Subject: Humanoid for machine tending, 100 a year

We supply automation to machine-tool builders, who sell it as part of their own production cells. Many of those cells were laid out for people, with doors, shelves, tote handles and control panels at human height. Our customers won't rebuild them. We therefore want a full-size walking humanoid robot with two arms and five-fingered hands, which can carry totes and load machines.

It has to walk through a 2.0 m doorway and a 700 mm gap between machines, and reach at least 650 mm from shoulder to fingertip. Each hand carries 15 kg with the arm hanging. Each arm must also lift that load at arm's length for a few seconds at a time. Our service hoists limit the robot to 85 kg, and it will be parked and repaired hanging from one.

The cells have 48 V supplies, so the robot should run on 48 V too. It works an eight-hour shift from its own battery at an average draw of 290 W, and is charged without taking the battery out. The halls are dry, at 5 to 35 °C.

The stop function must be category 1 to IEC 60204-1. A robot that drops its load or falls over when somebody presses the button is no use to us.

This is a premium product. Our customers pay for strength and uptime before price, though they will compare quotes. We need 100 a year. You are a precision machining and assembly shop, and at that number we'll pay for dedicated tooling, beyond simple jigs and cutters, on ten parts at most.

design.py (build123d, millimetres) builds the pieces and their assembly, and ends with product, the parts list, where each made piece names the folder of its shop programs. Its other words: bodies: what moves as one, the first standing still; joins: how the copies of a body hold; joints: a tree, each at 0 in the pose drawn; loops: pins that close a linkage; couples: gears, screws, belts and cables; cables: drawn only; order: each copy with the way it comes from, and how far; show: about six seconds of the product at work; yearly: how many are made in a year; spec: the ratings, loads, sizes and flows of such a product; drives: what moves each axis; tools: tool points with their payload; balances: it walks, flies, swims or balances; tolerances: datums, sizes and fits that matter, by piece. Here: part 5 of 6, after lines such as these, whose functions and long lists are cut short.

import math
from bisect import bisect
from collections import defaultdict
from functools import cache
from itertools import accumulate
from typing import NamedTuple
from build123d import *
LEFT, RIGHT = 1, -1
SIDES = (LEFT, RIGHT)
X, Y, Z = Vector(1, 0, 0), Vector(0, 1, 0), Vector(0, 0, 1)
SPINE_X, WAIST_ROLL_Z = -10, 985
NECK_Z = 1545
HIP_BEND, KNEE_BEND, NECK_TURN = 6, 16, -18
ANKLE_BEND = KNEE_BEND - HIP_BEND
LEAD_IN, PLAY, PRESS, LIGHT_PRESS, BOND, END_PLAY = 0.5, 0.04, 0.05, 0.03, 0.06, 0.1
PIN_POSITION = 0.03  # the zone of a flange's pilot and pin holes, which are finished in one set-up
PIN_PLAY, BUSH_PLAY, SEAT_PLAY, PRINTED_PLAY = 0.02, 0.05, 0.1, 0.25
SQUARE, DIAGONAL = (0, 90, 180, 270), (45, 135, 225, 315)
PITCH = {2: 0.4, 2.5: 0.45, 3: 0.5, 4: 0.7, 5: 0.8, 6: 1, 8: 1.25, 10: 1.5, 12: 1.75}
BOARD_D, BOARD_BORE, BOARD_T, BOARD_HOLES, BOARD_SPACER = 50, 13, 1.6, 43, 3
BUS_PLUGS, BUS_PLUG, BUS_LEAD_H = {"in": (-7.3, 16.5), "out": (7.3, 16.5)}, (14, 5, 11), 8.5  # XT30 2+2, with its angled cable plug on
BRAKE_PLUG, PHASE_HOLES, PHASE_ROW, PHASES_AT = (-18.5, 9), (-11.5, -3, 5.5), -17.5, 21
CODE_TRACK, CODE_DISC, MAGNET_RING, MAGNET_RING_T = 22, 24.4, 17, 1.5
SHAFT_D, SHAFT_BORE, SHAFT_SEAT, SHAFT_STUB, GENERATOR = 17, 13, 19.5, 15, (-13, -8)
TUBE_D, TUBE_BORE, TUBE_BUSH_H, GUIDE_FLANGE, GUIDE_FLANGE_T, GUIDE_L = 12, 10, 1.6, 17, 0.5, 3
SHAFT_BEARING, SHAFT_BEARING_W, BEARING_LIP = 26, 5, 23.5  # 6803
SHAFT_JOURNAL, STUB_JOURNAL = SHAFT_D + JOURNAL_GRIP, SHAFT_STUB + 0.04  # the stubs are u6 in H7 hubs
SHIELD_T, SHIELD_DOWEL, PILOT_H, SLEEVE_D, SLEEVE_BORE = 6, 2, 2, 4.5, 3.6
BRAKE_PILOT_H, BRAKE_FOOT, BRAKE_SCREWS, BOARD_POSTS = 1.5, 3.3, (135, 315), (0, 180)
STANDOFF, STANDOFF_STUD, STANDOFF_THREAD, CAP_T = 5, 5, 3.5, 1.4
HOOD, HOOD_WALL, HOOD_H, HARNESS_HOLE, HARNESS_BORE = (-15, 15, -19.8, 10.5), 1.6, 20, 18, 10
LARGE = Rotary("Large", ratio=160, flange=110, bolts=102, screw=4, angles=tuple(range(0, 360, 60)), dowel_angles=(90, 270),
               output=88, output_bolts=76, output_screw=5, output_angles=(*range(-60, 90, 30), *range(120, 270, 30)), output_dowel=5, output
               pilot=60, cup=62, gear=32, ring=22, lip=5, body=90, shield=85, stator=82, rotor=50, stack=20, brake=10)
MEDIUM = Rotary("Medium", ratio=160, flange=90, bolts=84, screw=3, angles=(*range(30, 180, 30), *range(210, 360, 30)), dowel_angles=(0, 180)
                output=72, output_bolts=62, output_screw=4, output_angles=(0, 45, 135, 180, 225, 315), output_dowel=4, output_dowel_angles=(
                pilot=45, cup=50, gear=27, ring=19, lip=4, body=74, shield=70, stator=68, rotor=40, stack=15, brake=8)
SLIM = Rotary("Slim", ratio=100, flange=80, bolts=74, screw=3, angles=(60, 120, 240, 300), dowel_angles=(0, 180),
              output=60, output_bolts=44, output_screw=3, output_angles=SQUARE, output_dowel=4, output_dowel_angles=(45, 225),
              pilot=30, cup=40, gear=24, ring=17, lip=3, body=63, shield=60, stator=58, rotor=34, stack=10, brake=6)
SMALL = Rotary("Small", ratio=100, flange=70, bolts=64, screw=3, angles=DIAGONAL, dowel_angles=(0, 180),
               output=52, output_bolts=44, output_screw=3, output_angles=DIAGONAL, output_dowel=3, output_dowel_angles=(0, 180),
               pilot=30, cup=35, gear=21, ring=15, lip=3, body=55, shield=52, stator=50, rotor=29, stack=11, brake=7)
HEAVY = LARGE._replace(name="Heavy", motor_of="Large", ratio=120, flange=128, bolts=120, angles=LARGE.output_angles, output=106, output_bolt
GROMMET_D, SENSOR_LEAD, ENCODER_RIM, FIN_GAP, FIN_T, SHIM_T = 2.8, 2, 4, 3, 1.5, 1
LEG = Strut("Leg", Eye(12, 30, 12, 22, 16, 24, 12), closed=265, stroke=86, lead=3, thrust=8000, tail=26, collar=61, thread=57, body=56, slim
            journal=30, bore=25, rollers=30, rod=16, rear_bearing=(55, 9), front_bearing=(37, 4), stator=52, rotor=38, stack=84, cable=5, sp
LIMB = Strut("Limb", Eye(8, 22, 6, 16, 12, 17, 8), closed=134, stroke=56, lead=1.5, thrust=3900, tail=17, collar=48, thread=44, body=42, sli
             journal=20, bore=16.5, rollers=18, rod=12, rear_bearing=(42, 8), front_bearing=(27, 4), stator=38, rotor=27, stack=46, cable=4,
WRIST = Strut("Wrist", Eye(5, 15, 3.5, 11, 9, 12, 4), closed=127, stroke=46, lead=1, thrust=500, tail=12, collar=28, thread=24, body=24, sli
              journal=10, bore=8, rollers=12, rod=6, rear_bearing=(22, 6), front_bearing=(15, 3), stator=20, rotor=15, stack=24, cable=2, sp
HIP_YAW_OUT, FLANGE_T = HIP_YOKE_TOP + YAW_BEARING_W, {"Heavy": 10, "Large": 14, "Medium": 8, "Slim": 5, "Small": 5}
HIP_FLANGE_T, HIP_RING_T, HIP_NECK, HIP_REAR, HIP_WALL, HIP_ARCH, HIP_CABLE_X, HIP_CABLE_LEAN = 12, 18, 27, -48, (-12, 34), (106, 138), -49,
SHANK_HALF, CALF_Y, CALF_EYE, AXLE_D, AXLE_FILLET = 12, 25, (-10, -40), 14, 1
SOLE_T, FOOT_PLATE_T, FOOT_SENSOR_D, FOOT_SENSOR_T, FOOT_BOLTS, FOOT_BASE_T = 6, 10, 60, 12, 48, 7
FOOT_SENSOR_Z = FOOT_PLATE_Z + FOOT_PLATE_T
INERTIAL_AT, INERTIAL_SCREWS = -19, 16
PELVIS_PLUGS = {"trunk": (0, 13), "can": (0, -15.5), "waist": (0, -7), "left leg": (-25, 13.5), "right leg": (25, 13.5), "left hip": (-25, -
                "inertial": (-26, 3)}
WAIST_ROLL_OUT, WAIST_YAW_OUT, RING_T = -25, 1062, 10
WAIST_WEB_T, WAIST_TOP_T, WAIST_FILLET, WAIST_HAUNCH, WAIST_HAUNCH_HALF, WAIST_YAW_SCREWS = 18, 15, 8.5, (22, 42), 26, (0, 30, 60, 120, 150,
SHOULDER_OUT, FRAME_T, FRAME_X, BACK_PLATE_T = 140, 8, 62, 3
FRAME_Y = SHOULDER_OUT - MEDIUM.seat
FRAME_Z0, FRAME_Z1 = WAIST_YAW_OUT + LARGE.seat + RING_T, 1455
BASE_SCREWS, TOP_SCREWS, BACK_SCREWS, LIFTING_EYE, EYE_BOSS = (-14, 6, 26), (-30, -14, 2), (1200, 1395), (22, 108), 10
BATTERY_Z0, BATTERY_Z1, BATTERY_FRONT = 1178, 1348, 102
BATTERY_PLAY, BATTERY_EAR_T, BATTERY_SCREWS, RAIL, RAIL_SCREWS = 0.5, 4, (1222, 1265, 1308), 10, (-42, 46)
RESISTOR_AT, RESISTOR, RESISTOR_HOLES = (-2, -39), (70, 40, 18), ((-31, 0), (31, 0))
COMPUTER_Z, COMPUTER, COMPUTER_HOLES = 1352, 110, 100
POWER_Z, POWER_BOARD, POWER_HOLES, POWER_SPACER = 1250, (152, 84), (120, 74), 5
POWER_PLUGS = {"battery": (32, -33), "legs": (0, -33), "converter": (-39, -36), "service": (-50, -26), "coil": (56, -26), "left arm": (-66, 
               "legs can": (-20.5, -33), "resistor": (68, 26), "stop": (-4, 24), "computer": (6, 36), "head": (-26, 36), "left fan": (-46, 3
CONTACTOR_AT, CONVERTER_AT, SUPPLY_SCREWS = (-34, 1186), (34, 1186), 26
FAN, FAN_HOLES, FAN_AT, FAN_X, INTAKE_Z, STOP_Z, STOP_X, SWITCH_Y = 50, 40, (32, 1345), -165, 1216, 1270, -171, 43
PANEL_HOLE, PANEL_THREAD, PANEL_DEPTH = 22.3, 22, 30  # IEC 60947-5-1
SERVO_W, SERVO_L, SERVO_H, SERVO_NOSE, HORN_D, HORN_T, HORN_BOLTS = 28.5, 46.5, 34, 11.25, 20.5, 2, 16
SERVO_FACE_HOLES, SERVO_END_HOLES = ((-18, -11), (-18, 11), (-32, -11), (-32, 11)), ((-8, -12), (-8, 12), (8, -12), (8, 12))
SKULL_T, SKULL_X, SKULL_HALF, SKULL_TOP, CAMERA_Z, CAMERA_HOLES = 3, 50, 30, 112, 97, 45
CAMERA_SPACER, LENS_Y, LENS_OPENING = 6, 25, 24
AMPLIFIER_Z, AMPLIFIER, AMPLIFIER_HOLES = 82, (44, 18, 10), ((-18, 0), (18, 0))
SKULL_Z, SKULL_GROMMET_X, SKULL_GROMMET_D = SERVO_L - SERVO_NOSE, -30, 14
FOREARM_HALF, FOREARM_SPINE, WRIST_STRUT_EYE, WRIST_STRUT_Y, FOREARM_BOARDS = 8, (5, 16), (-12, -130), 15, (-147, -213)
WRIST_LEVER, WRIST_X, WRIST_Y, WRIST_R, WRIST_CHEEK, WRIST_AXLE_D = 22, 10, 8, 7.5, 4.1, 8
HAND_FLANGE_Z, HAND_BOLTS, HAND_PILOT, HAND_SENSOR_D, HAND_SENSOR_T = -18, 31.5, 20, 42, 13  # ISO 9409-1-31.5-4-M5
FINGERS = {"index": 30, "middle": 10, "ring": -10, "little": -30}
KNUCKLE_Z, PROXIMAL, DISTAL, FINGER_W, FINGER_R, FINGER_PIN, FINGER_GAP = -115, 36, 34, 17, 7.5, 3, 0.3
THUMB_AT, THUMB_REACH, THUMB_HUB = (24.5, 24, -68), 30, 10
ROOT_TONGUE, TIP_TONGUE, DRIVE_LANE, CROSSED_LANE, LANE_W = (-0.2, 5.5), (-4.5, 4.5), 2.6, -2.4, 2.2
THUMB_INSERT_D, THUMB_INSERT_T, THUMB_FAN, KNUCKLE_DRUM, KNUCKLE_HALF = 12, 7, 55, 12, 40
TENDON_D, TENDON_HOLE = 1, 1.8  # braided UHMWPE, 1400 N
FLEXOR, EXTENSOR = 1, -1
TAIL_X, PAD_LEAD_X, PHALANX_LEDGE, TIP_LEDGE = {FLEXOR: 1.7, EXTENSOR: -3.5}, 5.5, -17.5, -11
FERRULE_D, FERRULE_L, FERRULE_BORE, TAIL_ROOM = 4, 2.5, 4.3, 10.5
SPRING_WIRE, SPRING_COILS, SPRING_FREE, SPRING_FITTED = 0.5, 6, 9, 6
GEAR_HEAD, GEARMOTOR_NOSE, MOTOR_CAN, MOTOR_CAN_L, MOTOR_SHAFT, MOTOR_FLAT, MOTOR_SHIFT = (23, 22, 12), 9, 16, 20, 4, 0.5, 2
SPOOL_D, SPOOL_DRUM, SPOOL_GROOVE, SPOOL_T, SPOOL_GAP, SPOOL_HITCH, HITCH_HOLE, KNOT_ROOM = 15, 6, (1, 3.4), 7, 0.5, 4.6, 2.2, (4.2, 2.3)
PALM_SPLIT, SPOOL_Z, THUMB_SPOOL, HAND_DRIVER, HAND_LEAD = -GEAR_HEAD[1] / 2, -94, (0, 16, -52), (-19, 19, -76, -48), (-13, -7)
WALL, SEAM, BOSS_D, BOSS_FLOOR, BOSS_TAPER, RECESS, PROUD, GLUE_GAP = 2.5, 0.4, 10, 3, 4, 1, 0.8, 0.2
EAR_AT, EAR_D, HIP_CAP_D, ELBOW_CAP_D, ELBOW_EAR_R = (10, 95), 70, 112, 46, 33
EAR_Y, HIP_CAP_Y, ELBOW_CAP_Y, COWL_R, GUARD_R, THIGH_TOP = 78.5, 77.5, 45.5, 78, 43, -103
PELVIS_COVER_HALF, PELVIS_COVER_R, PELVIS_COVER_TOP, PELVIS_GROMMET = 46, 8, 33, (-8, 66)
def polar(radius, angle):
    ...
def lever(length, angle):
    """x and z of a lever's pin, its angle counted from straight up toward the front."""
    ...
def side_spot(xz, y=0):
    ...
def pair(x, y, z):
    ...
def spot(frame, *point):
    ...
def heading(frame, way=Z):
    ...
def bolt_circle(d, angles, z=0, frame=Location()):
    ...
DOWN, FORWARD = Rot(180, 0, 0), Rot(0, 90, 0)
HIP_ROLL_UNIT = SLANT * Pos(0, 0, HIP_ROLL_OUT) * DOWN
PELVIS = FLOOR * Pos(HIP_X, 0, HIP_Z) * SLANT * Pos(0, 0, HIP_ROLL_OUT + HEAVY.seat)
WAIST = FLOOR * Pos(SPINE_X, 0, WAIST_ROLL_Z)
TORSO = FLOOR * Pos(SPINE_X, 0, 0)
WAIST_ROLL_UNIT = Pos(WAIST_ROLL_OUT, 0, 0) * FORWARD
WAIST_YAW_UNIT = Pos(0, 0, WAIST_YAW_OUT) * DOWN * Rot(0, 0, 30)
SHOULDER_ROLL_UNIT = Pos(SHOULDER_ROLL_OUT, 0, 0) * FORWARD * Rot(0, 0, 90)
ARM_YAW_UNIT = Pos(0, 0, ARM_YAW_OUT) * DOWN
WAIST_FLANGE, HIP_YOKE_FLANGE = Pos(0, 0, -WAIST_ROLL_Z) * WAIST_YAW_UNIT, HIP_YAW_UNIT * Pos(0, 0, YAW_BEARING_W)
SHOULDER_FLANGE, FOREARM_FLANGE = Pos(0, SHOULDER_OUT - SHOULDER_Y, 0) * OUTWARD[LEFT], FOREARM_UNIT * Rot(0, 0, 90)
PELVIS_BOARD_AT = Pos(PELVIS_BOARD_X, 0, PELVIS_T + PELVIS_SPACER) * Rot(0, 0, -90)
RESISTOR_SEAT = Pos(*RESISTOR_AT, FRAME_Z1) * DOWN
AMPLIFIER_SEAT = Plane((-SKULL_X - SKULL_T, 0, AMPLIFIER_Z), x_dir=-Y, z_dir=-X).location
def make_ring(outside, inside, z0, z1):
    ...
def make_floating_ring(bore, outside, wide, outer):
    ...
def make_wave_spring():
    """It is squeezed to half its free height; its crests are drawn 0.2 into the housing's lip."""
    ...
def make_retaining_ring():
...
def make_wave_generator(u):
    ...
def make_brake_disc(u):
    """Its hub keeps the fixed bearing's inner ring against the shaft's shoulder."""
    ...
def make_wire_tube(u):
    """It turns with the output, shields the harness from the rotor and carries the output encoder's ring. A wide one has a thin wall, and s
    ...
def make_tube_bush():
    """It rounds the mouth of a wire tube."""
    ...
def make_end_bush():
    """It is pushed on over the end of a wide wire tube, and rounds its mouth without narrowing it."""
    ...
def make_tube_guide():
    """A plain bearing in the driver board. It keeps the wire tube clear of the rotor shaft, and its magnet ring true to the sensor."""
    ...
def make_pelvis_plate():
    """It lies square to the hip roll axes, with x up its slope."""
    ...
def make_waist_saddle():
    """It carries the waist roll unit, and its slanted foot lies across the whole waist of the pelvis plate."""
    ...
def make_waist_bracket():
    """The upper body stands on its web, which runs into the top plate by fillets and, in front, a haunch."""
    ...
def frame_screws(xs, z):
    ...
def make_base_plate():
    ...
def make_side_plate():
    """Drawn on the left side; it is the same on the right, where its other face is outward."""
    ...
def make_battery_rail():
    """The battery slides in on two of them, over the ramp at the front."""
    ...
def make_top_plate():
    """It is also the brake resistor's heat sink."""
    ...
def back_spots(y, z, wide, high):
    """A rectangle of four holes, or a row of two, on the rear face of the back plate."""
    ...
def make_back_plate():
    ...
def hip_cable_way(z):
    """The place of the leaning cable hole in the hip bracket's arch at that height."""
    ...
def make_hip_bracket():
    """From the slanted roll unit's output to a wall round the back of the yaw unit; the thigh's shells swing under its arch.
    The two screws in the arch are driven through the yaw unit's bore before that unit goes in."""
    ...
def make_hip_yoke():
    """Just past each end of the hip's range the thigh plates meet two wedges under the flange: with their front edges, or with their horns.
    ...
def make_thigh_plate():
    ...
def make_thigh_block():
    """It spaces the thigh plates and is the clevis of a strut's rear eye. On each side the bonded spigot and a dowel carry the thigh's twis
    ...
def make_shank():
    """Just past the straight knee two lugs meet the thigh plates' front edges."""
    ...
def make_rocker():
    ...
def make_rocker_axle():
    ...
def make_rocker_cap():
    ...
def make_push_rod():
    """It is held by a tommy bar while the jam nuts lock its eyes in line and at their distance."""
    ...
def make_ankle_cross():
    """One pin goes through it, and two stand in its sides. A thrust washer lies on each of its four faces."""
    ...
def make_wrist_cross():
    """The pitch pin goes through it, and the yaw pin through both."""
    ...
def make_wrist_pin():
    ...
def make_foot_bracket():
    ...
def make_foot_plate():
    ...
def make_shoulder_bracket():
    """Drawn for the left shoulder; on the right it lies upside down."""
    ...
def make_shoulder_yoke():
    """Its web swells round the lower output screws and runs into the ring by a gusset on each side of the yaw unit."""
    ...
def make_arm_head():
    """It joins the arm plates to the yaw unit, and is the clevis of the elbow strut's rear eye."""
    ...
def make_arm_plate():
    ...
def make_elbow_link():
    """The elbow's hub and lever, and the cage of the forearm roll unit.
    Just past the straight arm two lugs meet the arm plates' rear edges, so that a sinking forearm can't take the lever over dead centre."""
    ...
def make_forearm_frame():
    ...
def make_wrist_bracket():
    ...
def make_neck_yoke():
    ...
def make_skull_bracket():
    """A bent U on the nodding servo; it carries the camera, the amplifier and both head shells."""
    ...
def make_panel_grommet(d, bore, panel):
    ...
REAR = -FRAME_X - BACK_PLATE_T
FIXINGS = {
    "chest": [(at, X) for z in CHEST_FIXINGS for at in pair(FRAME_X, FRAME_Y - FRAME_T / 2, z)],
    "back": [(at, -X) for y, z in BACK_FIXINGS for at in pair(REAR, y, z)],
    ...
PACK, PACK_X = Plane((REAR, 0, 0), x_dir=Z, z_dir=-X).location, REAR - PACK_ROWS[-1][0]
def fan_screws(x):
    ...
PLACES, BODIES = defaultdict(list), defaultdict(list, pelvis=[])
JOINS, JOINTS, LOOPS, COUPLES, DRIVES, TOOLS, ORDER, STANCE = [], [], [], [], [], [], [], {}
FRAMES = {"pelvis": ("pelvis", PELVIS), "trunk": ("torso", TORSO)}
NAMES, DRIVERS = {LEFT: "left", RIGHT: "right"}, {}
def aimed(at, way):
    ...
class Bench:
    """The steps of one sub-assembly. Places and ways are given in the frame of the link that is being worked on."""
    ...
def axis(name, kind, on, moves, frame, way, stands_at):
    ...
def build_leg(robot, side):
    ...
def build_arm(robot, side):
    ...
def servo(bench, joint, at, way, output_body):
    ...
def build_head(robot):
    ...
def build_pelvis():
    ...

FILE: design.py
def build_torso(robot):
    axis("waist roll", "waist roll", "pelvis", "waist", WAIST, X, 0)
    axis("waist yaw", "waist yaw", "waist", "torso", TORSO * Pos(0, 0, WAIST_YAW_OUT), Z, 0)
    axis("neck yaw", "neck yaw", "torso", "neck", TORSO * Pos(0, 0, NECK_Z), Z, NECK_TURN)
    robot.work_on("pelvis", WAIST)
    robot.unit("waist roll", LARGE, WAIST_ROLL_UNIT, "waist", Y)
    robot.work_on("pelvis", PELVIS)
    cover = robot.cover("Pelvis cover", FIXINGS["pelvis"], Z)
    for way in SIDES:
        robot.fit_all("Harness grommet", [side_spot(PELVIS_GROMMET, way * (PELVIS_COVER_HALF - WALL))], way * Y, 15, snap=cover)
    robot.work_on("pelvis", WAIST)
    robot.cover("Waist cowl", FIXINGS["waist"], -X)

    torso = Bench("torso", "torso", TORSO)
    torso.fit("Base plate")
    torso.unit("waist yaw", LARGE, WAIST_YAW_UNIT, "waist", heading(WAIST_YAW_UNIT, Y))
    torso.work_on("waist", TORSO)
    torso.fit("Waist bracket", -Z, at=Pos(0, 0, WAIST_ROLL_Z))
    torso.output_screws(LARGE, WAIST_YAW_UNIT, WAIST_YAW_SCREWS)
    torso.work_on("torso", TORSO)
    for at in (Location(), Pos(0, FRAME_T - 2 * FRAME_Y, 0)):
        torso.fit("Side plate", Z, at=at)
    torso.screw(4, 20, frame_screws(BASE_SCREWS, FRAME_Z0 - RING_T), -Z)
    lid = Bench("top plate", "torso", TORSO)
    lid.fit("Top plate")
    servo(lid, "neck yaw", Pos(0, 0, FRAME_Z1), -Z, "neck")
    lid.screw(2.5, 12, [(*at, FRAME_Z1 + FRAME_T) for at in SERVO_FACE_HOLES], Z)
    lid.fit("Brake resistor", -Z, 40, RESISTOR_SEAT)
    lid.screw(3, 10, [spot(RESISTOR_SEAT, *at, 3) for at in RESISTOR_HOLES], -Z)
    torso.mount(lid, Z, 60)
    torso.screw(4, 16, frame_screws(TOP_SCREWS, FRAME_Z1 + FRAME_T), Z)
    torso.cover("Collar", FIXINGS["collar"], Z)
    torso.step([torso.place("Lifting eye", Pos(at)) for at in pair(*LIFTING_EYE, FRAME_Z1 + FRAME_T + EYE_BOSS)], Z, 40)
    torso.fit("Back plate", -X)
    torso.screw(4, 10, [at for z in BACK_SCREWS for at in back_spots(0, z, 2 * FRAME_Y - FRAME_T, 0)], -X, "Button")
    for way in SIDES:
        torso.fit("Battery rail", -way * Y, 30, Pos(0, way * (FRAME_Y - FRAME_T - RAIL / 2) - RAIL / 2, BATTERY_Z0))
        torso.screw(5, 16, [(x, way * FRAME_Y, BATTERY_Z0 - RAIL / 2) for x in RAIL_SCREWS], way * Y, "Button")
    torso.fit("Battery", X, 200)
    torso.screw(4, 12, [at for z in BATTERY_SCREWS for at in pair(FRAME_X + BATTERY_EAR_T, FRAME_Y - FRAME_T / 2, z)], X)
    for piece, at, holes in (("Computer", (0, COMPUTER_Z), (COMPUTER_HOLES, COMPUTER_HOLES)), ("Contactor", CONTACTOR_AT, (2 * SUPPLY_SCREWS, 0)),
                             ("Converter", CONVERTER_AT, (2 * SUPPLY_SCREWS, 0))):
        torso.fit(piece, -X, at=on_back(*at))
        torso.screw(3, 6, [Vector(hole) - 3 * X for hole in back_spots(*at, *holes)], -X, "Button")
    torso.fit_all("Power board spacer", back_spots(0, POWER_Z, *POWER_HOLES), -X)
    torso.fit("Power board", -X, 80, on_back(0, POWER_Z) * Pos(0, 0, POWER_SPACER))
    torso.screw(3, 10, [Vector(hole) - (POWER_SPACER + BOARD_T) * X for hole in back_spots(0, POWER_Z, *POWER_HOLES)], -X)
    robot.work_on("waist", WAIST)
    robot.mount(torso, X, 200)
    robot.output_screws(LARGE, WAIST_ROLL_UNIT)


def on_back(y, z, x=REAR):
    return Plane((x, y, z), x_dir=-Y, z_dir=-X).location


def cover_torso(robot):
    robot.work_on("torso", TORSO)
    robot.cover("Belly cover", FIXINGS["belly"], X, 160)
    chest, back, pack = (Bench(name, "torso", TORSO) for name in ("chest", "back", "pack"))
    shell = chest.fit("Chest cover")
    chest.fit("Yoke panel", (X + Z).normalized(), glue=shell)
    for piece in ("Breast panel", "Breast trim"):
        chest.fit(piece, X, glue=shell)
    robot.mount(chest, [125 * X, -250 * Z, 500 * X])
    robot.cover_screws(FIXINGS["chest"], X)
    shell = back.fit("Back cover")
    for side in SIDES:
        back.fit(f"{NAMES[side].title()} yoke tail", Z, 30, glue=shell)
    robot.mount(back, -X, 160)
    robot.cover_screws(FIXINGS["back"], -X, length=6)
    for side in SIDES:
        robot.cover(f"{NAMES[side].title()} flank panel", FIXINGS["flank"], side * Y, 32)
    pack.fit("Pack cover")
    pack.step([pack.place("Fan", Pos(at) * FORWARD) for at in pair(FAN_X, *FAN_AT)], X, 120)
    pack.screw(2.9, 16, fan_screws(FAN_X + 10), X, "Tapping")
    for piece, y, x in (("Stop button", 0, STOP_X), ("Main switch", SWITCH_Y, PACK_X), ("Charging socket", -SWITCH_Y, PACK_X)):
        pack.fit(piece, -X, at=on_back(y, STOP_Z, x))
        pack.fit("Ring nut", X, at=on_back(y, STOP_Z, x))
    robot.mount(pack, -X, 120)
    robot.cover_screws(FIXINGS["pack"], -X, length=6, room=120)


def turned_with(joint, place):
    found = next(j for j in JOINTS if j["name"] == joint)
    return Pos(found["at"]) * Location((0, 0, 0), found["axis"], STANCE[joint]) * Pos(-found["at"]) * place


ROBOT = build_pelvis()
for leg_side in SIDES:
    build_leg(ROBOT, leg_side)
build_torso(ROBOT)
for arm_side in SIDES:
    build_arm(ROBOT, arm_side)
build_head(ROBOT)
cover_torso(ROBOT)
ORDER.extend(ROBOT.steps)


# ---------------------------------------------------------------- Cables and tendons

# Cables cross each joint on its axis or have a loop beside it. Their plugs, ties and braided sleeves aren't drawn
# A cable that passes a wire tube parts at an in-line coupling, whose crimped contacts are threaded through before they latch into its shell
CABLES = []
RED, DARK, DATA, TENDON = "#7a1512 plastic", "black rubber", "#33363a plastic", "white plastic"
BUS, SUPPLY, PHASES, SCREENED = (RED, DARK, DATA), (RED, DARK), 3 * (DARK,), (DATA,)
TRUNK_CORE, LEG_CORE, ARM_CORE, FINE_CORE = 4, 3.2, 2.2, 1.4  # fine-stranded ETFE wire of 6, 4, 1.5 and 0.5 mm2
GUSSET = 2.6  # from the trunk's middle to its three CAN pairs, which lie between its two power cores
# Shoulder pitch, arm yaw and forearm roll each have a slack coil at one end of their wire tube. The lead's cores are rated for 360 degrees of torsion a metre either way,
# and the coil is heat-set on a mandrel. Only its two plugs hold the lead, so coil and straight run share the twist; it is plugged in untwisted, with the joint in the middle of its range.
PITCH_COIL, YAW_COIL, TWIST_COIL = (12, 5.5, 4), (10, 5.5, 4), (7, 3.5, 5)  # radius, pitch, turns
COIL_START, YAW_COIL_AT = 2.5, (28, 0, -143)  # over a unit's board; in front of the elbow strut
HARNESS_ARCH = 38  # over a hooded unit's board; each harness grommet is sealed round its cores with silicone
LEAVES_DRUM = {FLEXOR: 135, EXTENSOR: 117}  # the angle at which a tail runs off to its hole


def on(name, side, *points):
    """Corners of a route in a link's frame, mirrored for the right side."""
    body, frame = FRAMES[name]
    return [(body, spot(frame, x, side * y, z)) for x, y, z in points]


def bent(route, widest):
    """Rounds each corner of a route with the widest arc that fits; gives body, point and way along it. A short run across a joint is left free to flex."""
    runs = [b - a for (_, a), (_, b) in zip(route, route[1:])]
    ways = [run.normalized() for run in runs]
    halves = [0, *(math.radians(a.get_angle(b)) / 2 for a, b in zip(ways, ways[1:])), 0]
    fits = [run.length / (math.tan(a) + math.tan(b) + 1e-6) for run, a, b in zip(runs, halves, halves[1:])]
    path = [(*route[0], ways[0])]
    for k, (body, at) in enumerate(route[1:-1], 1):
        reach = min(widest, fits[k - 1], fits[k]) * math.tan(halves[k])
        crown = at + (ways[k] - ways[k - 1]) * (reach / (2 + 2 * math.cos(halves[k])))
        for near, point, way in ((k - 1, at - ways[k - 1] * reach, ways[k - 1]), (k, crown, (ways[k - 1] + ways[k]).normalized()), (k + 1, at + ways[k] * reach, ways[k])):
            flexes = route[near][0] != body and (route[near][1] - at).length < 2.5 * reach
            if not flexes and min((point - path[-1][1]).length, (point - route[-1][1]).length) > 1:
                path.append((body, point, way))
    return [*path, (*route[-1], ways[-1])]


def cable(d, cores, *stretches):
    """Lays the cores of a cable side by side along its route."""
    path = bent([point for stretch in stretches for point in stretch], 6 * d)
    apart = 0 if len(cores) == 1 else 0.51 * d / math.sin(math.pi / len(cores))
    for k, finish in enumerate(cores):
        out, through = heading(aimed((0, 0, 0), path[0][2]), polar(1, 360 * k / len(cores))), []
        for body, at, way in path:
            out = (out - way * out.dot(way)).normalized()
            through.append([body, at + out * apart, way])
        CABLES.append({"d": d, "finish": finish, "through": through})


def beside(path, apart, angle):
    """The path that keeps so far from another, at that angle round it."""
    out, through = heading(aimed((0, 0, 0), path[0][2]), X), []
    for body, at, way in path:
        out = (out - way * out.dot(way)).normalized()
        through.append([body, at + out.rotate(Axis((0, 0, 0), way), angle) * apart, way])
    return through


def sleeved(d, cores, path, angle=0):
    """Lays cores that keep their places in a loose braided sleeve, the first at that angle."""
    apart = 0.51 * d / math.sin(math.pi / len(cores))
    CABLES.extend({"d": d, "finish": finish, "through": beside(path, apart, angle + 360 * k / len(cores))} for k, finish in enumerate(cores))


def coil(radius, pitch, turns):
    """Corners of a slack coil about z. It leaves its axis at the origin, swells to its size in half a turn, and runs off its +x side toward +y."""
    heights = (radius, *(2 * radius + k * pitch / 4 for k in range(4 * turns - 1)))
    return [(0, 0, 0), *[(*polar(radius * math.sqrt(2), DIAGONAL[k % 4]), z) for k, z in enumerate(heights)]]


def coiled_lead(d, *stretches):
    sleeved(d, BUS, bent([point for stretch in stretches for point in stretch], 6 * d), 45)


def power_plug(name, rise=20):
    u, v = POWER_PLUGS[name]
    return on("trunk", LEFT, *[(REAR - POWER_SPACER - BOARD_T - up, -u, POWER_Z + v) for up in (0.5, rise)])


def pelvis_plug(name, rise):
    return on("pelvis", LEFT, *[spot(PELVIS_BOARD_AT, *PELVIS_PLUGS[name], BOARD_T + up) for up in (0.5, rise)])


def over_unit(joint, u, *points):
    """Corners by x and y of a unit's driver board, and the height over it."""
    return on(f"{joint} unit", RIGHT, *[(x, y, -u.board_at - BOARD_T - z) for x, y, z in points])


def into_unit(joint, u, run=10):
    x, y = BUS_PLUGS["in"]
    return over_unit(joint, u, *[(x, y + BUS_PLUG[1] / 2 + out, BUS_LEAD_H) for out in (run, 0)])


def into_hood(joint, u):
    x, y = BUS_PLUGS["in"]
    return over_unit(joint, u, (0, 2, HARNESS_ARCH), (0, 2, HOOD_H - WALL), (0, 2, BUS_LEAD_H), (x, y - BUS_PLUG[1] / 2, BUS_LEAD_H))


def out_of_unit(joint, u):
    x, y = BUS_PLUGS["out"]
    return over_unit(joint, u, (x, y - BUS_PLUG[1] / 2, BUS_LEAD_H))


def down_tube(joint, u, high=BUS_LEAD_H, aside=0.0):
    """From over a unit's board through its wire tube to the output."""
    return over_unit(joint, u, (0, aside, high), (0, aside, min(high - 9, 0))) + on(f"{joint} unit", RIGHT, (0, aside, PILOT_H + TUBE_BUSH_H))


def by_coil(joint, u, size, run):
    """From a unit's outlet to the far end of a slack coil behind it, and round that to the mouth of its wire tube."""
    (x, y), turns = BUS_PLUGS["out"], [(a, b, COIL_START + z) for a, b, z in coil(*size)[::-1]]
    edge = y + BUS_PLUG[1] / 2
    return over_unit(joint, u, (x, edge, BUS_LEAD_H), (x, edge + run, BUS_LEAD_H), (x, edge + run, turns[0][2]), *turns)


def driver_plug(name, plug, run=9):
    board = DRIVERS[f"{name} strut"]
    x, end, out, high = board.plugs[plug]
    return on(f"{name} strut driver", LEFT, *[(x, end * (board.long / 2 + y), BOARD_T + high) for y in (out + run, 0)])


def wire_unit(joint, u):
    """The phase leads arch over the board's rim where there is room, and else come up under it."""
    r, under = u.stator / 2 - 4, 0.3 - u.board_at
    d, way = (1.6, ((r, 1.4), (r, 7.6), (PHASES_AT, 6.8))) if r > BOARD_D / 2 else (1.1, ((r, 2), (PHASES_AT, 3.1)))
    cable(d, PHASES, on(f"{joint} unit", LEFT, (0, r, -u.motor - u.stack), *[(0, y, -u.brake_end - up) for y, up in way]))
    cable(1, SUPPLY, on(f"{joint} unit", LEFT, *[(BRAKE_PLUG[0], -BRAKE_PLUG[1], z) for z in (-u.brake_end, under)]))


def wire_strut(name, s, phase_way, sensor_way):
    """The phase leads run from behind the stator to the driver, and the sensor lead from the cap."""
    case, d, outside, back = f"{name} strut", 0.45 * s.cable, max(s.collar / 2 + 1.5, s.outlet + 5.8 * SENSOR_LEAD), s.tail - 3 * SENSOR_LEAD
    cable(d, PHASES, on(case, LEFT, (s.rotor / 2 + 0.6, 0, s.motor - d), *[(x, 0, s.leads) for x in (s.stator / 2, s.collar / 2 - 1, s.collar / 2 + 3.3 * d)]),
          phase_way, driver_plug(name, "phases", 4 * d))
    cable(SENSOR_LEAD, SCREENED, on(case, LEFT, (s.outlet, 0, s.floor), (s.outlet, 0, back), (outside, 0, back), (outside, 0, s.floor)), sensor_way, driver_plug(name, "sensors", 6))
    cable(0.9, SCREENED, on(case, LEFT, (-1.2 * s.eye.thread, 0, s.tail - 2.4), (-s.outlet, 0, s.tail - 2.4), (-s.outlet, 0, s.floor)))


def wire_leg(side):
    n = NAMES[side]
    roll, yaw, hip, yoke, thigh, shank, knee, pitch = (f"{n} {name}" for name in ("hip roll", "hip yaw", "hip", "hip yoke", "thigh", "shank", "knee", "hip pitch"))

    def from_pelvis(aside):
        x, z = PELVIS_GROMMET
        return on("pelvis", side, (x + aside, 26, z), (x + aside, 64, z), (x / 2 + aside, 88, HEAVY.tube_end - HEAVY.seat + HARNESS_ARCH))

    def under_arch(y):
        way = (spot(HIP_ROLL_UNIT, 0, 0, HIP_FLANGE_T), hip_cable_way(75.5), hip_cable_way(HIP_YAW_OUT + MEDIUM.tube_end + HARNESS_ARCH))
        return on(hip, side, *[at + y * Y for at in way])

    cable(ARM_CORE, BUS, pelvis_plug(f"{n} hip", 24), from_pelvis(-2.2), into_hood(roll, HEAVY))
    cable(ARM_CORE, BUS, out_of_unit(roll, HEAVY), down_tube(roll, HEAVY, 14, 1.3), under_arch(-2), into_hood(yaw, MEDIUM))
    cable(LEG_CORE, SUPPLY, pelvis_plug(f"{n} leg", 20)[:1], from_pelvis(1.5), down_tube(roll, HEAVY, HARNESS_ARCH + 2, -1.2), under_arch(1.2), down_tube(yaw, MEDIUM, HARNESS_ARCH + 2, -1.2),
          on(yoke, side, (-2, 0, 21), (38, 2, 24), (45, 1, -13)), on(thigh, side, (18, 4, -49), (6, 5, -88), (12, 47, -87)), driver_plug(knee, f"{n} bus", 8))
    cable(ARM_CORE, SCREENED, out_of_unit(yaw, MEDIUM), down_tube(yaw, MEDIUM, aside=3),
          on(yoke, side, (-3, 0, 22), (38, -4, 22), (42, -4, -14)), on(thigh, side, (17, -4, -48), (2, 2, -92), (4, 44, -95)), driver_plug(knee, "can"))
    cable(LEG_CORE, SUPPLY, driver_plug(knee, f"{NAMES[-side]} bus", 13)[::-1], driver_plug(pitch, f"{n} bus", 13))
    wire_strut(knee, LEG, on(thigh, side, (18, 24, -184), (14, 24, -244), (12, 46, -244)), on(thigh, side, (20, 28, -180), (12, 28, -238), (12, 44, -238)))
    wire_strut(pitch, LEG, on(thigh, -side, (14, 45, -246)), on(thigh, -side, (14, 43, -258)))
    for way, upper, which in ((side, knee, "outer"), (-side, pitch, "inner")):
        calf = f"{n} {which} calf"
        cable(ARM_CORE, BUS, driver_plug(upper, "calf")[::-1], on(thigh, way, (10, 44, -264), (17, 27, -275), (24, 27, -312), (0, 25, -356), (-32, 25, -398)),
              on(shank, way, (-8, 23, -25), (15, 20, -37), (35, 16, -88), (35, 16, -112), (26, 18, -196)), driver_plug(calf, "in", 6))
        wire_strut(calf, LIMB, on(shank, way, (14, 33, -122), (20, 24, -200)), on(shank, way, (16, 33, -111), (20, 27, -201), (17, 24, -249), (22, 21, -289)))
    cable(FINE_CORE, SCREENED, driver_plug(f"{n} outer calf", "link", 6)[::-1], on(shank, side, (3, 18, -301), (24, 14, -302), (24, -14, -302), (3, -17, -301)), driver_plug(f"{n} inner calf", "link", 6))
    cable(FINE_CORE, BUS, driver_plug(f"{n} {'outer' if side == LEFT else 'inner'} calf", "out")[::-1], on(shank, LEFT, (24, 14, -325)),
          on(f"{n} foot", LEFT, (27, 14, -12), (38, 12, -21), (54, 16, -30), (56, 26, -40), (42, 22, -40), (*polar(FOOT_SENSOR_D / 2, 25), FOOT_SENSOR_Z + FOOT_SENSOR_T / 2)))
    wire_unit(roll, HEAVY)
    wire_unit(yaw, MEDIUM)


def round_drum(name, way, lane, start, end, r=(KNUCKLE_DRUM + TENDON_D) / 2):
    """Corners of a run on the front or back of a knuckle's drum, between two angles from the root's side; none where it has lifted off."""
    count = max(math.ceil((end - start) / 35), 0)
    step = (end - start) / max(count, 1)
    return on(name, LEFT, *[side_spot(lever(r / math.cos(math.radians(step / 2)), way * (start + (k + 0.5) * step)), lane) for k in range(count)])


def tendon_tail(name, way, lane, ledge, meets_at):
    """From the angle at which a tendon meets a phalanx's drum to its ferrule."""
    x, end = TAIL_X[way], ledge - FERRULE_L - SPRING_FITTED * (way == EXTENSOR)
    return round_drum(name, way, lane, meets_at + way * STANCE[name], LEAVES_DRUM[way]) + on(name, LEFT, (x, lane, -FINGER_R), (x, lane, end))


def wire_hand(n, side):
    # A tendon's turns on its spool aren't drawn, nor the PTFE sheath of the thumb's
    hand, base, drum, groove = f"{n} hand", f"{n} thumb base", (SPOOL_DRUM + TENDON_D) / 2, SPOOL_GAP + sum(SPOOL_GROOVE) / 2
    slant, behind, (_, thumb_y, thumb_z) = math.degrees(math.asin((KNUCKLE_DRUM + TENDON_D) / PROXIMAL)), PALM_SPLIT + 1.2, THUMB_SPOOL
    cable(FINE_CORE, BUS, on(hand, side, (0, 0, HAND_FLANGE_Z - HAND_SENSOR_T), (0, 0, -36), (*HAND_LEAD, -36), (*HAND_LEAD, HAND_DRIVER[3])))
    for finger in (*FINGERS, "thumb"):
        name, y = f"{n} {finger}", side * FINGERS.get(finger, 0)
        for way in (FLEXOR, EXTENSOR):
            if y:
                start = on(hand, LEFT, (way * drum, y + MOTOR_SHIFT + groove + 0.25 + way / 4, SPOOL_Z))
            else:
                start = on(hand, side, (0, thumb_y + way * drum, thumb_z - groove), (10.5, thumb_y + way * drum, thumb_z - groove), (10.5, thumb_y - 2 + way, THUMB_AT[2] - way / 2))
                start += on(f"{name} root", LEFT, (way / 2, 0, THUMB_REACH), (way, DRIVE_LANE, FINGER_R + 1))
            cable(TENDON_D, (TENDON,), [(f"{name} spool", start[0][1])], start[1:], tendon_tail(name, way, DRIVE_LANE, PHALANX_LEDGE, 82 if y else 48))
            anchor = on(f"{name} root", LEFT, (0, CROSSED_LANE, (KNUCKLE_DRUM + TENDON_D) / 2)) + round_drum(f"{name} root", way, CROSSED_LANE, 0, 90 + slant - way * STANCE[name])
            cable(TENDON_D, (TENDON,), anchor, on(name, LEFT, (0, CROSSED_LANE + way / 2, -PROXIMAL / 2)), tendon_tail(f"{name} tip", -way, CROSSED_LANE, TIP_LEDGE, 90 - slant))
        if y:
            under = SPOOL_Z - SPOOL_D / 2 - 0.9
            root = on(hand, LEFT, (7.7, y + 3, KNUCKLE_Z + 4), (7.7, y + 5, under), (0, y + 7, under), (behind, y + 3, under), (behind, y + 3, HAND_DRIVER[2] - 1), (PALM_SPLIT, y / 2, HAND_DRIVER[2] + 2))
        else:
            root = on(f"{name} root", LEFT, (1, DRIVE_LANE + 1.2, FINGER_R + 1), (0, 1, THUMB_REACH)) + on(hand, side, (9, 14, -68), (9, 12, -58), (4, 8.15, -57), (PALM_SPLIT, 8.15, -57))
        over = FINGER_R + 0.4
        cable(0.5, SCREENED, on(f"{name} tip", LEFT, (over, DRIVE_LANE, -13)), round_drum(f"{name} tip", FLEXOR, DRIVE_LANE, 70 + STANCE[name], 90, over),
              on(name, LEFT, (PAD_LEAD_X, DRIVE_LANE, FINGER_R - PROXIMAL), (PAD_LEAD_X, DRIVE_LANE, -6)), round_drum(name, FLEXOR, DRIVE_LANE, (90 if y else 30) + STANCE[name], 135, over)[::-1], root)
    can = MOTOR_SHIFT - GEAR_HEAD[2] + MOTOR_CAN / 2
    for y, z in [(y + can, -66) for y in FINGERS.values()] + [(-14 * side, thumb_z + GEAR_HEAD[2] - MOTOR_CAN / 2)]:
        cable(0.8, SUPPLY, on(hand, LEFT, (PALM_SPLIT, y / 2, z - 4), (-MOTOR_CAN / 2 - 0.4, y, z)))
    cable(0.8, SUPPLY, on(hand, side, *[(x, 0, THUMB_AT[2] + THUMB_HUB + FINGER_GAP) for x in (PALM_SPLIT, THUMB_AT[0] - 7)]))


def wire_arm(side):
    n = NAMES[side]
    pitch, roll, yaw, twist, arm, link, forearm = (f"{n} {name}" for name in ("shoulder pitch", "shoulder roll", "arm yaw", "forearm roll", "upper arm", "elbow link", "forearm"))
    elbow, upper, lower = f"{n} elbow", f"{n} wrist pitch", f"{n} wrist yaw"
    cable(ARM_CORE, BUS, power_plug(f"{n} arm", 30), on("trunk", side, (-95, 72, 1300), (-74, 77, 1358), (-50, 76, 1358)), into_unit(pitch, MEDIUM, 26))
    coiled_lead(ARM_CORE, by_coil(pitch, MEDIUM, PITCH_COIL, 12), on(f"{n} shoulder", side, (-1, -46, 0), (-45, -45, 0)), into_unit(roll, MEDIUM))
    cable(ARM_CORE, BUS, out_of_unit(roll, MEDIUM), on(f"{n} shoulder", side, (-45, 2, 0)), on(f"{n} shoulder yoke", side, (-47, 0, -25)), into_unit(yaw, SLIM, 24))
    coiled_lead(ARM_CORE, out_of_unit(yaw, SLIM), over_unit(yaw, SLIM, (4, 9, 5.6)), down_tube(yaw, SLIM, 2.6, -1.2)[:2],
                on(arm, side, (0, 0, -120), *[Vector(YAW_COIL_AT) + (x, y, -z) for x, y, z in coil(*YAW_COIL)], (30, 26, -183), (25, 32.5, -156)), driver_plug(elbow, "in", 4))
    wire_strut(elbow, LIMB, on(arm, side, (-22, 36, -161)), on(arm, side, (-30, 29, -200), (-20, 36, -224)))
    cable(FINE_CORE, BUS, driver_plug(elbow, "out")[::-1], on(arm, side, (14, 35, -229), (12, 35, -244), (4, 36, -266)),
          on(link, side, (0, 37.5, 0), (-8, 35, -20), (-22, 23, -31), (-32, 8, -34)), into_unit(twist, SMALL))
    coiled_lead(FINE_CORE, by_coil(twist, SMALL, TWIST_COIL, 6.5), on(forearm, RIGHT, (0, 0, -121), (3, 22, -122), (20, 25, -118)), driver_plug(upper, "link", 6))
    cable(FINE_CORE, BUS, driver_plug(upper, "out", 6)[::-1], on(forearm, LEFT, (21, 26, -118), (16, 26, -199), (19, 23, -242)), driver_plug(lower, "link", 6))
    wire_strut(upper, WRIST, on(forearm, LEFT, (23, 25, -168)), on(forearm, LEFT, (16, 28, -155), (35, 8, -136), (34, 1, -118)))
    wire_strut(lower, WRIST, on(forearm, RIGHT, (24, 27, -168)), on(forearm, RIGHT, (1, 25, -200), (5, 19, -244), (20, 10, -246)))
    cable(FINE_CORE, BUS, driver_plug(lower, "out", 6)[::-1], on(forearm, RIGHT, (11, 16, -256)),
          on(f"{n} hand", RIGHT, (2, 16, 0), (2, 27, -10), (2, 31, -25), (2, HAND_SENSOR_D / 2, -25)))
    for joint, u in ((pitch, MEDIUM), (roll, MEDIUM), (yaw, SLIM), (twist, SMALL)):
        wire_unit(joint, u)
    wire_hand(n, side)

def wire_torso():
    def trunk(*points):
        return on("trunk", LEFT, *points)

    def resistor(y):
        return trunk(*[spot(RESISTOR_SEAT, 9 - RESISTOR[0] / 2 - out, y, 11) for out in (22, 0)])

    def amplifier(x, rise):
        return on("head", LEFT, *[spot(AMPLIFIER_SEAT, x, AMPLIFIER[1] / 2 + up, 6.5) for up in (rise, 0)])

    def pole(y):
        return [(body, at + heading(TORSO, y * Y)) for body, at in power_plug("battery", 66)[::-1]]

    camera, contactor, converter = SKULL_X + SKULL_T + CAMERA_SPACER, REAR - 42, CONVERTER_AT[1] + 17
    cable(6, (RED,), trunk((-42, -46, BATTERY_Z0), (-44, -47, 1146), (-136, -47, 1147), (-135, -34, 1188), (contactor, -36, 1180)))
    cable(6, (RED,), trunk((contactor, -20, 1186), (-138, -18, 1182)), pole(-5.5))
    cable(6, (DARK,), trunk((-50, -4, BATTERY_Z0), (-49, -4, 1155), (-146, 6, 1158), (-158, 4, 1200)), pole(5.5))
    cable(ARM_CORE, SUPPLY, trunk((-42, 48, BATTERY_Z0), (-44, 48, 1156), (-96, 50, 1156)), power_plug("service", 30)[::-1])
    cable(ARM_CORE, 2 * SUPPLY, power_plug("converter", 30), trunk((-102, 34, 1190), (REAR - 20, *CONVERTER_AT)))
    cable(FINE_CORE, SUPPLY, power_plug("coil", 24), trunk((-96, -48, converter)))
    cable(FINE_CORE, 2 * SUPPLY, power_plug("stop"), trunk((-124, 0, STOP_Z), (STOP_X + PANEL_DEPTH, 0, STOP_Z)))
    cable(2, BUS, power_plug("computer", 22), trunk((-94, -6, COMPUTER_Z - COMPUTER / 2)))
    cable(ARM_CORE, SUPPLY, power_plug("resistor", 26), trunk((-84, -66, 1330), (-72, -72, 1353), (-52, -72, 1354), (-55, -50, 1385)), resistor(11))
    cable(FINE_CORE, SUPPLY, power_plug("thermostat", 28), trunk((-96, -54, 1292), (-78, -54, 1312), (-76, -52, 1412), (-68, -32, 1426)), resistor(-11))
    for side, core in ((LEFT, FINE_CORE), (RIGHT, LEG_CORE)):
        cable(core, SUPPLY, on("trunk", side, (PACK_X + PANEL_DEPTH, SWITCH_Y, STOP_Z), (-126, 46, 1268), (-118, 60, 1190), (-104, 58, 1156), (-44, 58, 1156), (-42, 58, BATTERY_Z0)))
    for side in SIDES:
        cable(1.2, SUPPLY, power_plug(f"{NAMES[side]} fan"), on("trunk", side, (-135, 34, 1290), (FAN_X + 5, FAN_AT[0], 1304), (FAN_X + 5, FAN_AT[0], FAN_AT[1] - FAN / 2)))
        cable(1.2, SUPPLY, amplifier(-8 * side, 15)[::-1], on("head", side, (-59, 40, 106), (10, 56, 96), (EAR_AT[0], EAR_Y - 7, EAR_AT[1])))
    cable(ARM_CORE, BUS, power_plug("waist", 42), trunk((-113, 23, 1166), (-89, 9, 1150), (-58, -20, 1158)), into_unit("waist yaw", LARGE, 16))
    middle = bent(power_plug("legs", 52) + trunk((-121, 6, 1176), (-84, 12, 1156), (-59, 13, 1157)) + down_tube("waist yaw", LARGE, 28)[:1] + on("waist", LEFT, (0, 0, 18), Vector())
                  + down_tube("waist roll", LARGE, 40)[:1] + pelvis_plug("trunk", 48)[::-1], 6 * TRUNK_CORE)
    sleeved(TRUNK_CORE, SUPPLY, middle)
    gusset = beside(middle, GUSSET, 270)[2:-4]
    to_socket = bent([gusset[-1][:2], *on("pelvis", LEFT, (4, -5, 84)), *pelvis_plug("can", 34)[::-1]], 6 * TRUNK_CORE)
    sleeved(FINE_CORE, 3 * SCREENED, [(*power_plug("legs can")[0], heading(TORSO, -X)), *gusset, *to_socket[1:]], 90)
    cable(ARM_CORE, BUS, pelvis_plug("waist", 30), on("pelvis", LEFT, (-8, 14, 72)), over_unit("waist roll", LARGE, (-8, 3, 30), (-8, 3, BUS_LEAD_H)), into_hood("waist roll", LARGE)[-1:])
    u, v = PELVIS_PLUGS["inertial"]
    cable(1, BUS, on("pelvis", LEFT, *[spot(PELVIS_BOARD_AT, x, v, -2.4) for x in (u + 2, 5 - INERTIAL_SCREWS)]))
    cable(FINE_CORE, BUS, power_plug("head", 24), trunk((-92, 52, 1290), (-78, 54, 1312), (-76, 52, 1412), (-68, 30, 1426), (-50, 10, 1434), (-SKULL_Z, 8, 1434)))
    cable(FINE_CORE, BUS, trunk((-SKULL_Z, 6, 1446), (-45, 4, 1448), (-42, 3, 1476), (-26, 4, 1505)), on("head", LEFT, (-28, 5, 0), (-42, 10, 14), (-32, 10, 27), (-SERVO_W / 2, 6, 22)))
    cable(4, SCREENED, trunk((-82, 0, COMPUTER_Z + COMPUTER / 2), (-78, 0, 1424), (-50, -2, 1440), (-45, -2, 1476), (-32, -3, 1510)),
          on("head", LEFT, (-29, -2, 4), (-30, 1.5, 42), (-30, 6, 90), (4, 22, 112), (36, 35, CAMERA_Z - 3), (camera, 36, CAMERA_Z - 3)))
    cable(2.6, SCREENED, trunk((-82, -14, COMPUTER_Z + COMPUTER / 2), (-78, -13, 1424), (-48, -5.5, 1438), (-40, -4.5, 1476), (-30, -6.5, 1510)),
          on("head", LEFT, (-29, -5.5, 4), (-30, -2, 30), (-30, -2, 122)), amplifier(0, 31))
    wire_unit("waist yaw", LARGE)
    wire_unit("waist roll", LARGE)


wire_torso()
for limb_side in SIDES:
    wire_leg(limb_side)
    wire_arm(limb_side)


# ---------------------------------------------------------------- At work

def pose(seconds, left=None, right=None, **middle):
    angles = {**middle, **{f"{n} {joint}": angle for n, limb in (("left", left), ("right", right)) for joint, angle in (limb or {}).items()}}
    return {"move": {(name := joint.replace("_", " ")): angle - STANCE[name] for joint, angle in angles.items()}, "seconds": seconds}


def fist(angle, thumb):
    return {**dict.fromkeys(FINGERS, angle), "thumb": thumb}


def stride(hip, knee, ankle, turn=0, out=0):
    return dict(hip_pitch=hip, knee=knee, ankle_pitch=ankle, hip_yaw=turn, hip_roll=out, ankle_roll=out / 2)


REACH = dict(shoulder_pitch=38, shoulder_roll=16, arm_yaw=0, elbow=45, forearm_roll=0, wrist_pitch=-10, wrist_yaw=0, thumb_swing=10, **fist(5, 5))
GRIP = dict(shoulder_roll=5, arm_yaw=8, wrist_pitch=5, thumb_swing=45, **fist(50, 25))
CARRY = dict(shoulder_pitch=15, elbow=95, wrist_yaw=-12)
STAND = stride(HIP_BEND, KNEE_BEND, -ANKLE_BEND)

SHOW = [pose(1.2, REACH, REACH, neck_yaw=0, neck_pitch=25),
        pose(0.6, GRIP, GRIP),
        pose(0.8, CARRY, CARRY, neck_pitch=0),
        pose(0.7, stride(48, 80, -24, 6, 5), waist_roll=5),
        pose(0.6, STAND, waist_roll=0),
        pose(0.7, None, stride(48, 80, -24, 6, 5), waist_roll=-5),
        pose(0.6, None, STAND, waist_roll=0),
        pose(1.1, dict(shoulder_pitch=65, elbow=35, wrist_yaw=0), dict(shoulder_pitch=65, elbow=35, wrist_yaw=0), waist_yaw=30, neck_yaw=20),
        pose(0.7, REACH, REACH),
        pose(1.0, dict(shoulder_pitch=5, elbow=20), dict(shoulder_pitch=70, shoulder_roll=35, arm_yaw=-20, elbow=95, forearm_roll=-70), waist_yaw=0, neck_yaw=NECK_TURN)]


# ---------------------------------------------------------------- Materials, finishes and threads

ALLOY, SHEET, TOUGH, NYLON, BLEND = "aluminium 7075-T6", "aluminium 5052-H32", "alloy steel 42CrMo4", "PA12", "PC-ABS"
ANODISED, BRIGHT, STEEL, BLACKENED, PLASTIC, SMOKED = "black anodised", "aluminium", "steel", "blackened steel", "black plastic", "#08090b plastic"
GREY, CHARCOAL, BLACK, SILVER, PEWTER, ORANGE = "#55575a paint", "#2b2e2e paint", "#151618 paint", "#d2d2d5 paint", "#9a9b9f paint", "#f5981e paint"


def made(folder, material, finish, **more):
    return {"folder": folder, "material": material, "finish": finish, **more}


def bought(name, grams, finish, material="steel", **more):
    return {"bought": name, "grams": grams, "finish": finish, "material": material, **more}


def thread(male, d, z0, z1, pitch=None):
    return {"male": male, "d": d, "pitch": pitch or PITCH[d], "from": [0, 0, z0], "to": [0, 0, z1]}


def tapped(m, spots, way, depth):
    return [{"male": False, "d": m, "pitch": PITCH[m], "from": Vector(at), "to": Vector(at) + way * depth} for at in spots]


def stud(eye):
    return thread(True, eye.thread, -eye.neck, -eye.neck - eye.thread)


def output_threads(u):
    return tapped(u.output_screw, bolt_circle(u.output_bolts, u.output_angles), -Z, 3 * u.output_screw)


def post_threads(u):
    return tapped(2.5, bolt_circle(BOARD_HOLES, BOARD_POSTS, -u.board_at), Z, STANDOFF_STUD)


def cap_threads(s):
    return [thread(True, s.thread, s.tail + 5, s.bearing_at - 3.5, 1), thread(False, s.eye.thread, s.tail, s.floor)]


PANEL_THREADS = [thread(True, PANEL_THREAD, 0, -PANEL_DEPTH, 1)]
STANDOFF_THREADS = [thread(True, 2.5, 0, -STANDOFF_STUD), thread(False, 2.5, STANDOFF, STANDOFF - STANDOFF_THREAD)]
SERVO_THREADS = tapped(2.5, [(*at, 0) for at in SERVO_FACE_HOLES], -Z, 5) + tapped(2.5, [(-SKULL_Z, y, z - SERVO_H / 2) for y, z in SERVO_END_HOLES], X, 4)
HORN_THREADS = tapped(2, bolt_circle(HORN_BOLTS, SQUARE, HORN_T), -Z, HORN_T) + tapped(2, bolt_circle(HORN_BOLTS, SQUARE, -SERVO_H - HORN_T), Z, HORN_T)


def pinned(u, *frames, spigot=False):
    """The tolerances of flanges on a rotary output. The first one's face is datum A, and its recess or spigot B."""
    pilots = [spot(frame, u.pilot / 2, 0, -PILOT_H / 2 if spigot else PILOT_H / 2) for frame in frames]
    pins = [at for frame in frames for at in bolt_circle(u.output_bolts, u.output_dowel_angles, u.output_dowel / 2, frame)]
    sizes = [(at, "h8" if spigot else "H7") for at in pilots] + [(at, "H7") for at in pins]
    return {"general": "ISO 2768-mK", "datums": [spot(frames[0], u.pilot / 2 + 2, 0, 0), pilots[0]],
            "features": [{"at": at, "size": size, "position": PIN_POSITION} for at, size in sizes]}


TOLERANCES = {
    "Waist bracket": pinned(LARGE, WAIST_ROLL_UNIT, WAIST_FLANGE),
    "Hip bracket": pinned(HEAVY, HIP_ROLL_UNIT),
    "Hip yoke": pinned(MEDIUM, HIP_YOKE_FLANGE, spigot=True),
    "Shoulder bracket": pinned(MEDIUM, SHOULDER_FLANGE),
    "Shoulder yoke": pinned(MEDIUM, SHOULDER_ROLL_UNIT),
    "Arm head": pinned(SLIM, ARM_YAW_UNIT),
    "Forearm frame": pinned(SMALL, FOREARM_FLANGE),
}


def copies(piece, part):
    return [place * part for place in PLACES[piece]]


if __name__ == "__main__":
    assembly = Compound(children=[
        *copies("Pelvis plate", make_pelvis_plate()),  # Pelvis plate
        *copies("Waist saddle", make_waist_saddle()),  # Waist saddle
        *copies("Waist bracket", make_waist_bracket()),  # Waist bracket
        *copies("Base plate", make_base_plate()),  # Base plate
        *copies("Side plate", make_side_plate()),  # Side plate
        *copies("Top plate", make_top_plate()),  # Top plate
        *copies("Battery rail", make_battery_rail()),  # Battery rail
        *copies("Hip bracket", make_hip_bracket()),  # Hip bracket
        *copies("Hip yoke", make_hip_yoke()),  # Hip yoke
        *copies("Thigh plate", make_thigh_plate()),  # Thigh plate
        *copies("Thigh block", make_thigh_block()),  # Thigh block
        *copies("Shank", make_shank()),  # Shank
        *copies("Foot bracket", make_foot_bracket()),  # Foot bracket
        *copies("Shoulder bracket", make_shoulder_bracket()),  # Shoulder bracket
        *copies("Shoulder yoke", make_shoulder_yoke()),  # Shoulder yoke
        *copies("Arm head", make_arm_head()),  # Arm head
        *copies("Arm plate", make_arm_plate()),  # Arm plate
        *copies("Elbow link", make_elbow_link()),  # Elbow link
        *copies("Forearm frame", make_forearm_frame()),  # Forearm frame
        *copies("Wrist bracket", make_wrist_bracket()),  # Wrist bracket
        *copies("Neck yoke", make_neck_yoke()),  # Neck yoke
        *copies("Rocker", make_rocker()),  # Rocker
        *copies("Foot plate", make_foot_plate()),  # Foot plate
        *copies("Back plate", make_back_plate()),  # Back plate
        *copies("Skull bracket", make_skull_bracket()),  # Skull bracket
        *copies("Ankle cross", make_ankle_cross()),  # Ankle cross
        *copies("Wrist cross", make_wrist_cross()),  # Wrist cross
        *copies("Rocker axle", make_rocker_axle()),  # Rocker axle
        *copies("Rocker cap", make_rocker_cap()),  # Rocker cap
        *copies("Push rod", make_push_rod()),  # Push rod
        *copies("Ankle axle", make_eye_axle(AXLE_D, LIMB.eye, CALF_Y, AXLE_FILLET)),  # Ankle axle
        *copies("Wrist axle", make_eye_axle(WRIST_AXLE_D, WRIST.eye, WRIST_STRUT_Y)),  # Wrist axle
        *copies("Wrist pin", make_wrist_pin()),  # Wrist pin
        *copies("Pin 12x76", make_hinge_pin()),  # Pin 12x76
        *copies("Hinge cap", make_hinge_cap()),  # Hinge cap
        *copies("Hinge spacer", make_hinge_spacer()),  # Hinge spacer
        *copies("Pin 12x34", make_pin(12, 34)),  # Pin 12x34
        *copies("Pin 8x62", make_pin(8, 62)),  # Pin 8x62
        *copies("Pin 8x22", make_pin(8, 22)),  # Pin 8x22
        *copies("Pin 5x39", make_pin(5, 39, -PIN_PLAY)),  # Pin 5x39
        *copies("Heavy housing", make_housing(HEAVY)),  # Heavy housing
        *copies("Heavy reducer ring", make_reducer_ring(HEAVY)),  # Heavy reducer ring
        *copies("Heavy reducer output", make_reducer_output(HEAVY)),  # Heavy reducer output
        *copies("Heavy wave generator", make_wave_generator(HEAVY)),  # Heavy wave generator
        *copies("Large housing", make_housing(LARGE)),  # Large housing
        *copies("Large rotor shaft", make_rotor_shaft(LARGE)),  # Large rotor shaft
        *copies("Large end shield", make_end_shield(LARGE)),  # Large end shield
        *copies("Large wire tube", make_wire_tube(LARGE)),  # Large wire tube
        *copies("Large rear cap", make_rear_cap(LARGE)),  # Large rear cap
        *copies("Large hooded cap", make_rear_cap(LARGE, hooded=True)),  # Large hooded cap
        *copies("Large reducer ring", make_reducer_ring(LARGE)),  # Large reducer ring
        *copies("Large reducer output", make_reducer_output(LARGE)),  # Large reducer output
        *copies("Large wave generator", make_wave_generator(LARGE)),  # Large wave generator
        *copies("Large stator", make_stator(LARGE, -LARGE.motor - LARGE.stack)),  # Large stator
        *copies("Large rotor", make_rotor(LARGE, SHAFT_SEAT, -LARGE.motor - LARGE.stack)),  # Large rotor
        *copies("Large brake", make_brake(LARGE)),  # Large brake
        *copies("Large brake disc", make_brake_disc(LARGE)),  # Large brake disc
        *copies("Medium housing", make_housing(MEDIUM)),  # Medium housing
        *copies("Medium rotor shaft", make_rotor_shaft(MEDIUM)),  # Medium rotor shaft
        *copies("Medium end shield", make_end_shield(MEDIUM)),  # Medium end shield
        *copies("Medium wire tube", make_wire_tube(MEDIUM)),  # Medium wire tube
        *copies("Medium rear cap", make_rear_cap(MEDIUM)),  # Medium rear cap
        *copies("Medium hooded cap", make_rear_cap(MEDIUM, hooded=True)),  # Medium hooded cap
        *copies("Medium reducer ring", make_reducer_ring(MEDIUM)),  # Medium reducer ring
        *copies("Medium reducer output", make_reducer_output(MEDIUM)),  # Medium reducer output
        *copies("Medium wave generator", make_wave_generator(MEDIUM)),  # Medium wave generator
        *copies("Medium stator", make_stator(MEDIUM, -MEDIUM.motor - MEDIUM.stack)),  # Medium stator
        *copies("Medium rotor", make_rotor(MEDIUM, SHAFT_SEAT, -MEDIUM.motor - MEDIUM.stack)),  # Medium rotor
        *copies("Medium brake", make_brake(MEDIUM)),  # Medium brake
        *copies("Medium brake disc", make_brake_disc(MEDIUM)),  # Medium brake disc
        *copies("Slim housing", make_housing(SLIM)),  # Slim housing
        *copies("Slim rotor shaft", make_rotor_shaft(SLIM)),  # Slim rotor shaft
        *copies("Slim end shield", make_end_shield(SLIM)),  # Slim end shield
        *copies("Slim wire tube", make_wire_tube(SLIM)),  # Slim wire tube
        *copies("Slim rear cap", make_rear_cap(SLIM)),  # Slim rear cap
        *copies("Slim reducer ring", make_reducer_ring(SLIM)),  # Slim reducer ring
        *copies("Slim reducer output", make_reducer_output(SLIM)),  # Slim reducer output
        *copies("Slim wave generator", make_wave_generator(SLIM)),  # Slim wave generator
        *copies("Slim stator", make_stator(SLIM, -SLIM.motor - SLIM.stack)),  # Slim stator
        *copies("Slim rotor", make_rotor(SLIM, SHAFT_SEAT, -SLIM.motor - SLIM.stack)),  # Slim rotor
        *copies("Slim brake", make_brake(SLIM)),  # Slim brake
        *copies("Slim brake disc", make_brake_disc(SLIM)),  # Slim brake disc
        *copies("Small housing", make_housing(SMALL)),  # Small housing
        *copies("Small rotor shaft", make_rotor_shaft(SMALL)),  # Small rotor shaft
        *copies("Small end shield", make_end_shield(SMALL)),  # Small end shield
        *copies("Small wire tube", make_wire_tube(SMALL)),  # Small wire tube
        *copies("Small rear cap", make_rear_cap(SMALL)),  # Small rear cap
        *copies("Small reducer ring", make_reducer_ring(SMALL)),  # Small reducer ring
        *copies("Small reducer output", make_reducer_output(SMALL)),  # Small reducer output
        *copies("Small wave generator", make_wave_generator(SMALL)),  # Small wave generator
        *copies("Small stator", make_stator(SMALL, -SMALL.motor - SMALL.stack)),  # Small stator
        *copies("Small rotor", make_rotor(SMALL, SHAFT_SEAT, -SMALL.motor - SMALL.stack)),  # Small rotor
        *copies("Small brake", make_brake(SMALL)),  # Small brake
        *copies("Small brake disc", make_brake_disc(SMALL)),  # Small brake disc
        *copies("Shaft bearing outer ring", make_outer_ring(SHAFT_D, SHAFT_BEARING, SHAFT_BEARING_W)),  # Shaft bearing outer ring
        *copies("Shaft bearing inner ring", make_inner_ring(SHAFT_D, SHAFT_BEARING, SHAFT_BEARING_W)),  # Shaft bearing inner ring
        *copies("Floating bearing outer ring", make_floating_ring(SHAFT_D, SHAFT_BEARING, SHAFT_BEARING_W, outer=True)),  # Floating bearing outer ring
        *copies("Floating bearing inner ring", make_floating_ring(SHAFT_D, SHAFT_BEARING, SHAFT_BEARING_W, outer=False)),  # Floating bearing inner ring
        *copies("Wave spring", make_wave_spring()),  # Wave spring
        *copies("Retaining ring", make_retaining_ring()),  # Retaining ring
        *copies("Shaft seal", make_shaft_seal()),  # Shaft seal
        *copies("Tube guide", make_tube_guide()),  # Tube guide
        *copies("Standoff", make_standoff()),  # Standoff
        *copies("Harness grommet", make_panel_grommet(HARNESS_HOLE, HARNESS_BORE, WALL)),  # Harness grommet
        *copies("Yaw bearing outer ring", make_yaw_bearing_ring(outer=True)),  # Yaw bearing outer ring
        *copies("Yaw bearing inner ring", make_yaw_bearing_ring(outer=False)),  # Yaw bearing inner ring
        *copies("Yaw spacer", make_yaw_spacer()),  # Yaw spacer
        *copies("Lead sleeve", make_ring(SLEEVE_D - BOND, SLEEVE_BORE, 0, SHIELD_T + 0.5)),  # Lead sleeve
        *copies("Tube bush", make_tube_bush()),  # Tube bush
        *copies("Tube end bush", make_end_bush()),  # Tube end bush
        *copies("Motor encoder ring", make_ring(CODE_DISC, STUB_JOURNAL + BOND, 0, 2)),  # Motor encoder ring
        *copies("Output encoder ring", make_ring(MAGNET_RING, TUBE_D + 0.1, 0, MAGNET_RING_T)),  # Output encoder ring
        *copies("Leg strut housing", make_strut_housing(LEG)),  # Leg strut housing
        *copies("Leg strut cap", make_strut_cap(LEG)),  # Leg strut cap
        *copies("Leg screw nut", make_screw_nut(LEG)),  # Leg screw nut
        *copies("Leg screw rod", make_screw_rod(LEG)),  # Leg screw rod
        *copies("Leg strut stator", make_stator(LEG, LEG.motor)),  # Leg strut stator
        *copies("Leg strut rotor", make_rotor(LEG, LEG.journal + 1.5, LEG.motor)),  # Leg strut rotor
        *copies("Leg thrust bearing outer ring", make_outer_ring(LEG.journal, *LEG.rear_bearing)),  # Leg thrust bearing outer ring
        *copies("Leg thrust bearing inner ring", make_inner_ring(LEG.journal, *LEG.rear_bearing)),  # Leg thrust bearing inner ring
        *copies("Leg nose bearing outer ring", make_floating_ring(LEG.journal, *LEG.front_bearing, outer=True)),  # Leg nose bearing outer ring
        *copies("Leg nose bearing inner ring", make_floating_ring(LEG.journal, *LEG.front_bearing, outer=False)),  # Leg nose bearing inner ring
        *copies("Leg lock nut", make_lock_nut(LEG)),  # Leg lock nut
        *copies("Leg encoder ring", make_encoder_ring(LEG)),  # Leg encoder ring
        *copies("Leg encoder head", make_encoder_head(LEG)),  # Leg encoder head
        *copies("Leg grommet", make_grommet(LEG)),  # Leg grommet
        *copies("Leg rod bush", make_rod_bush(LEG)),  # Leg rod bush
        *copies("Leg rod end", make_rod_end(LEG.eye, LEG.eye.neck, LEG.rod, bushed=True)),  # Leg rod end
        *copies("Leg load cell", make_load_cell(LEG)),  # Leg load cell
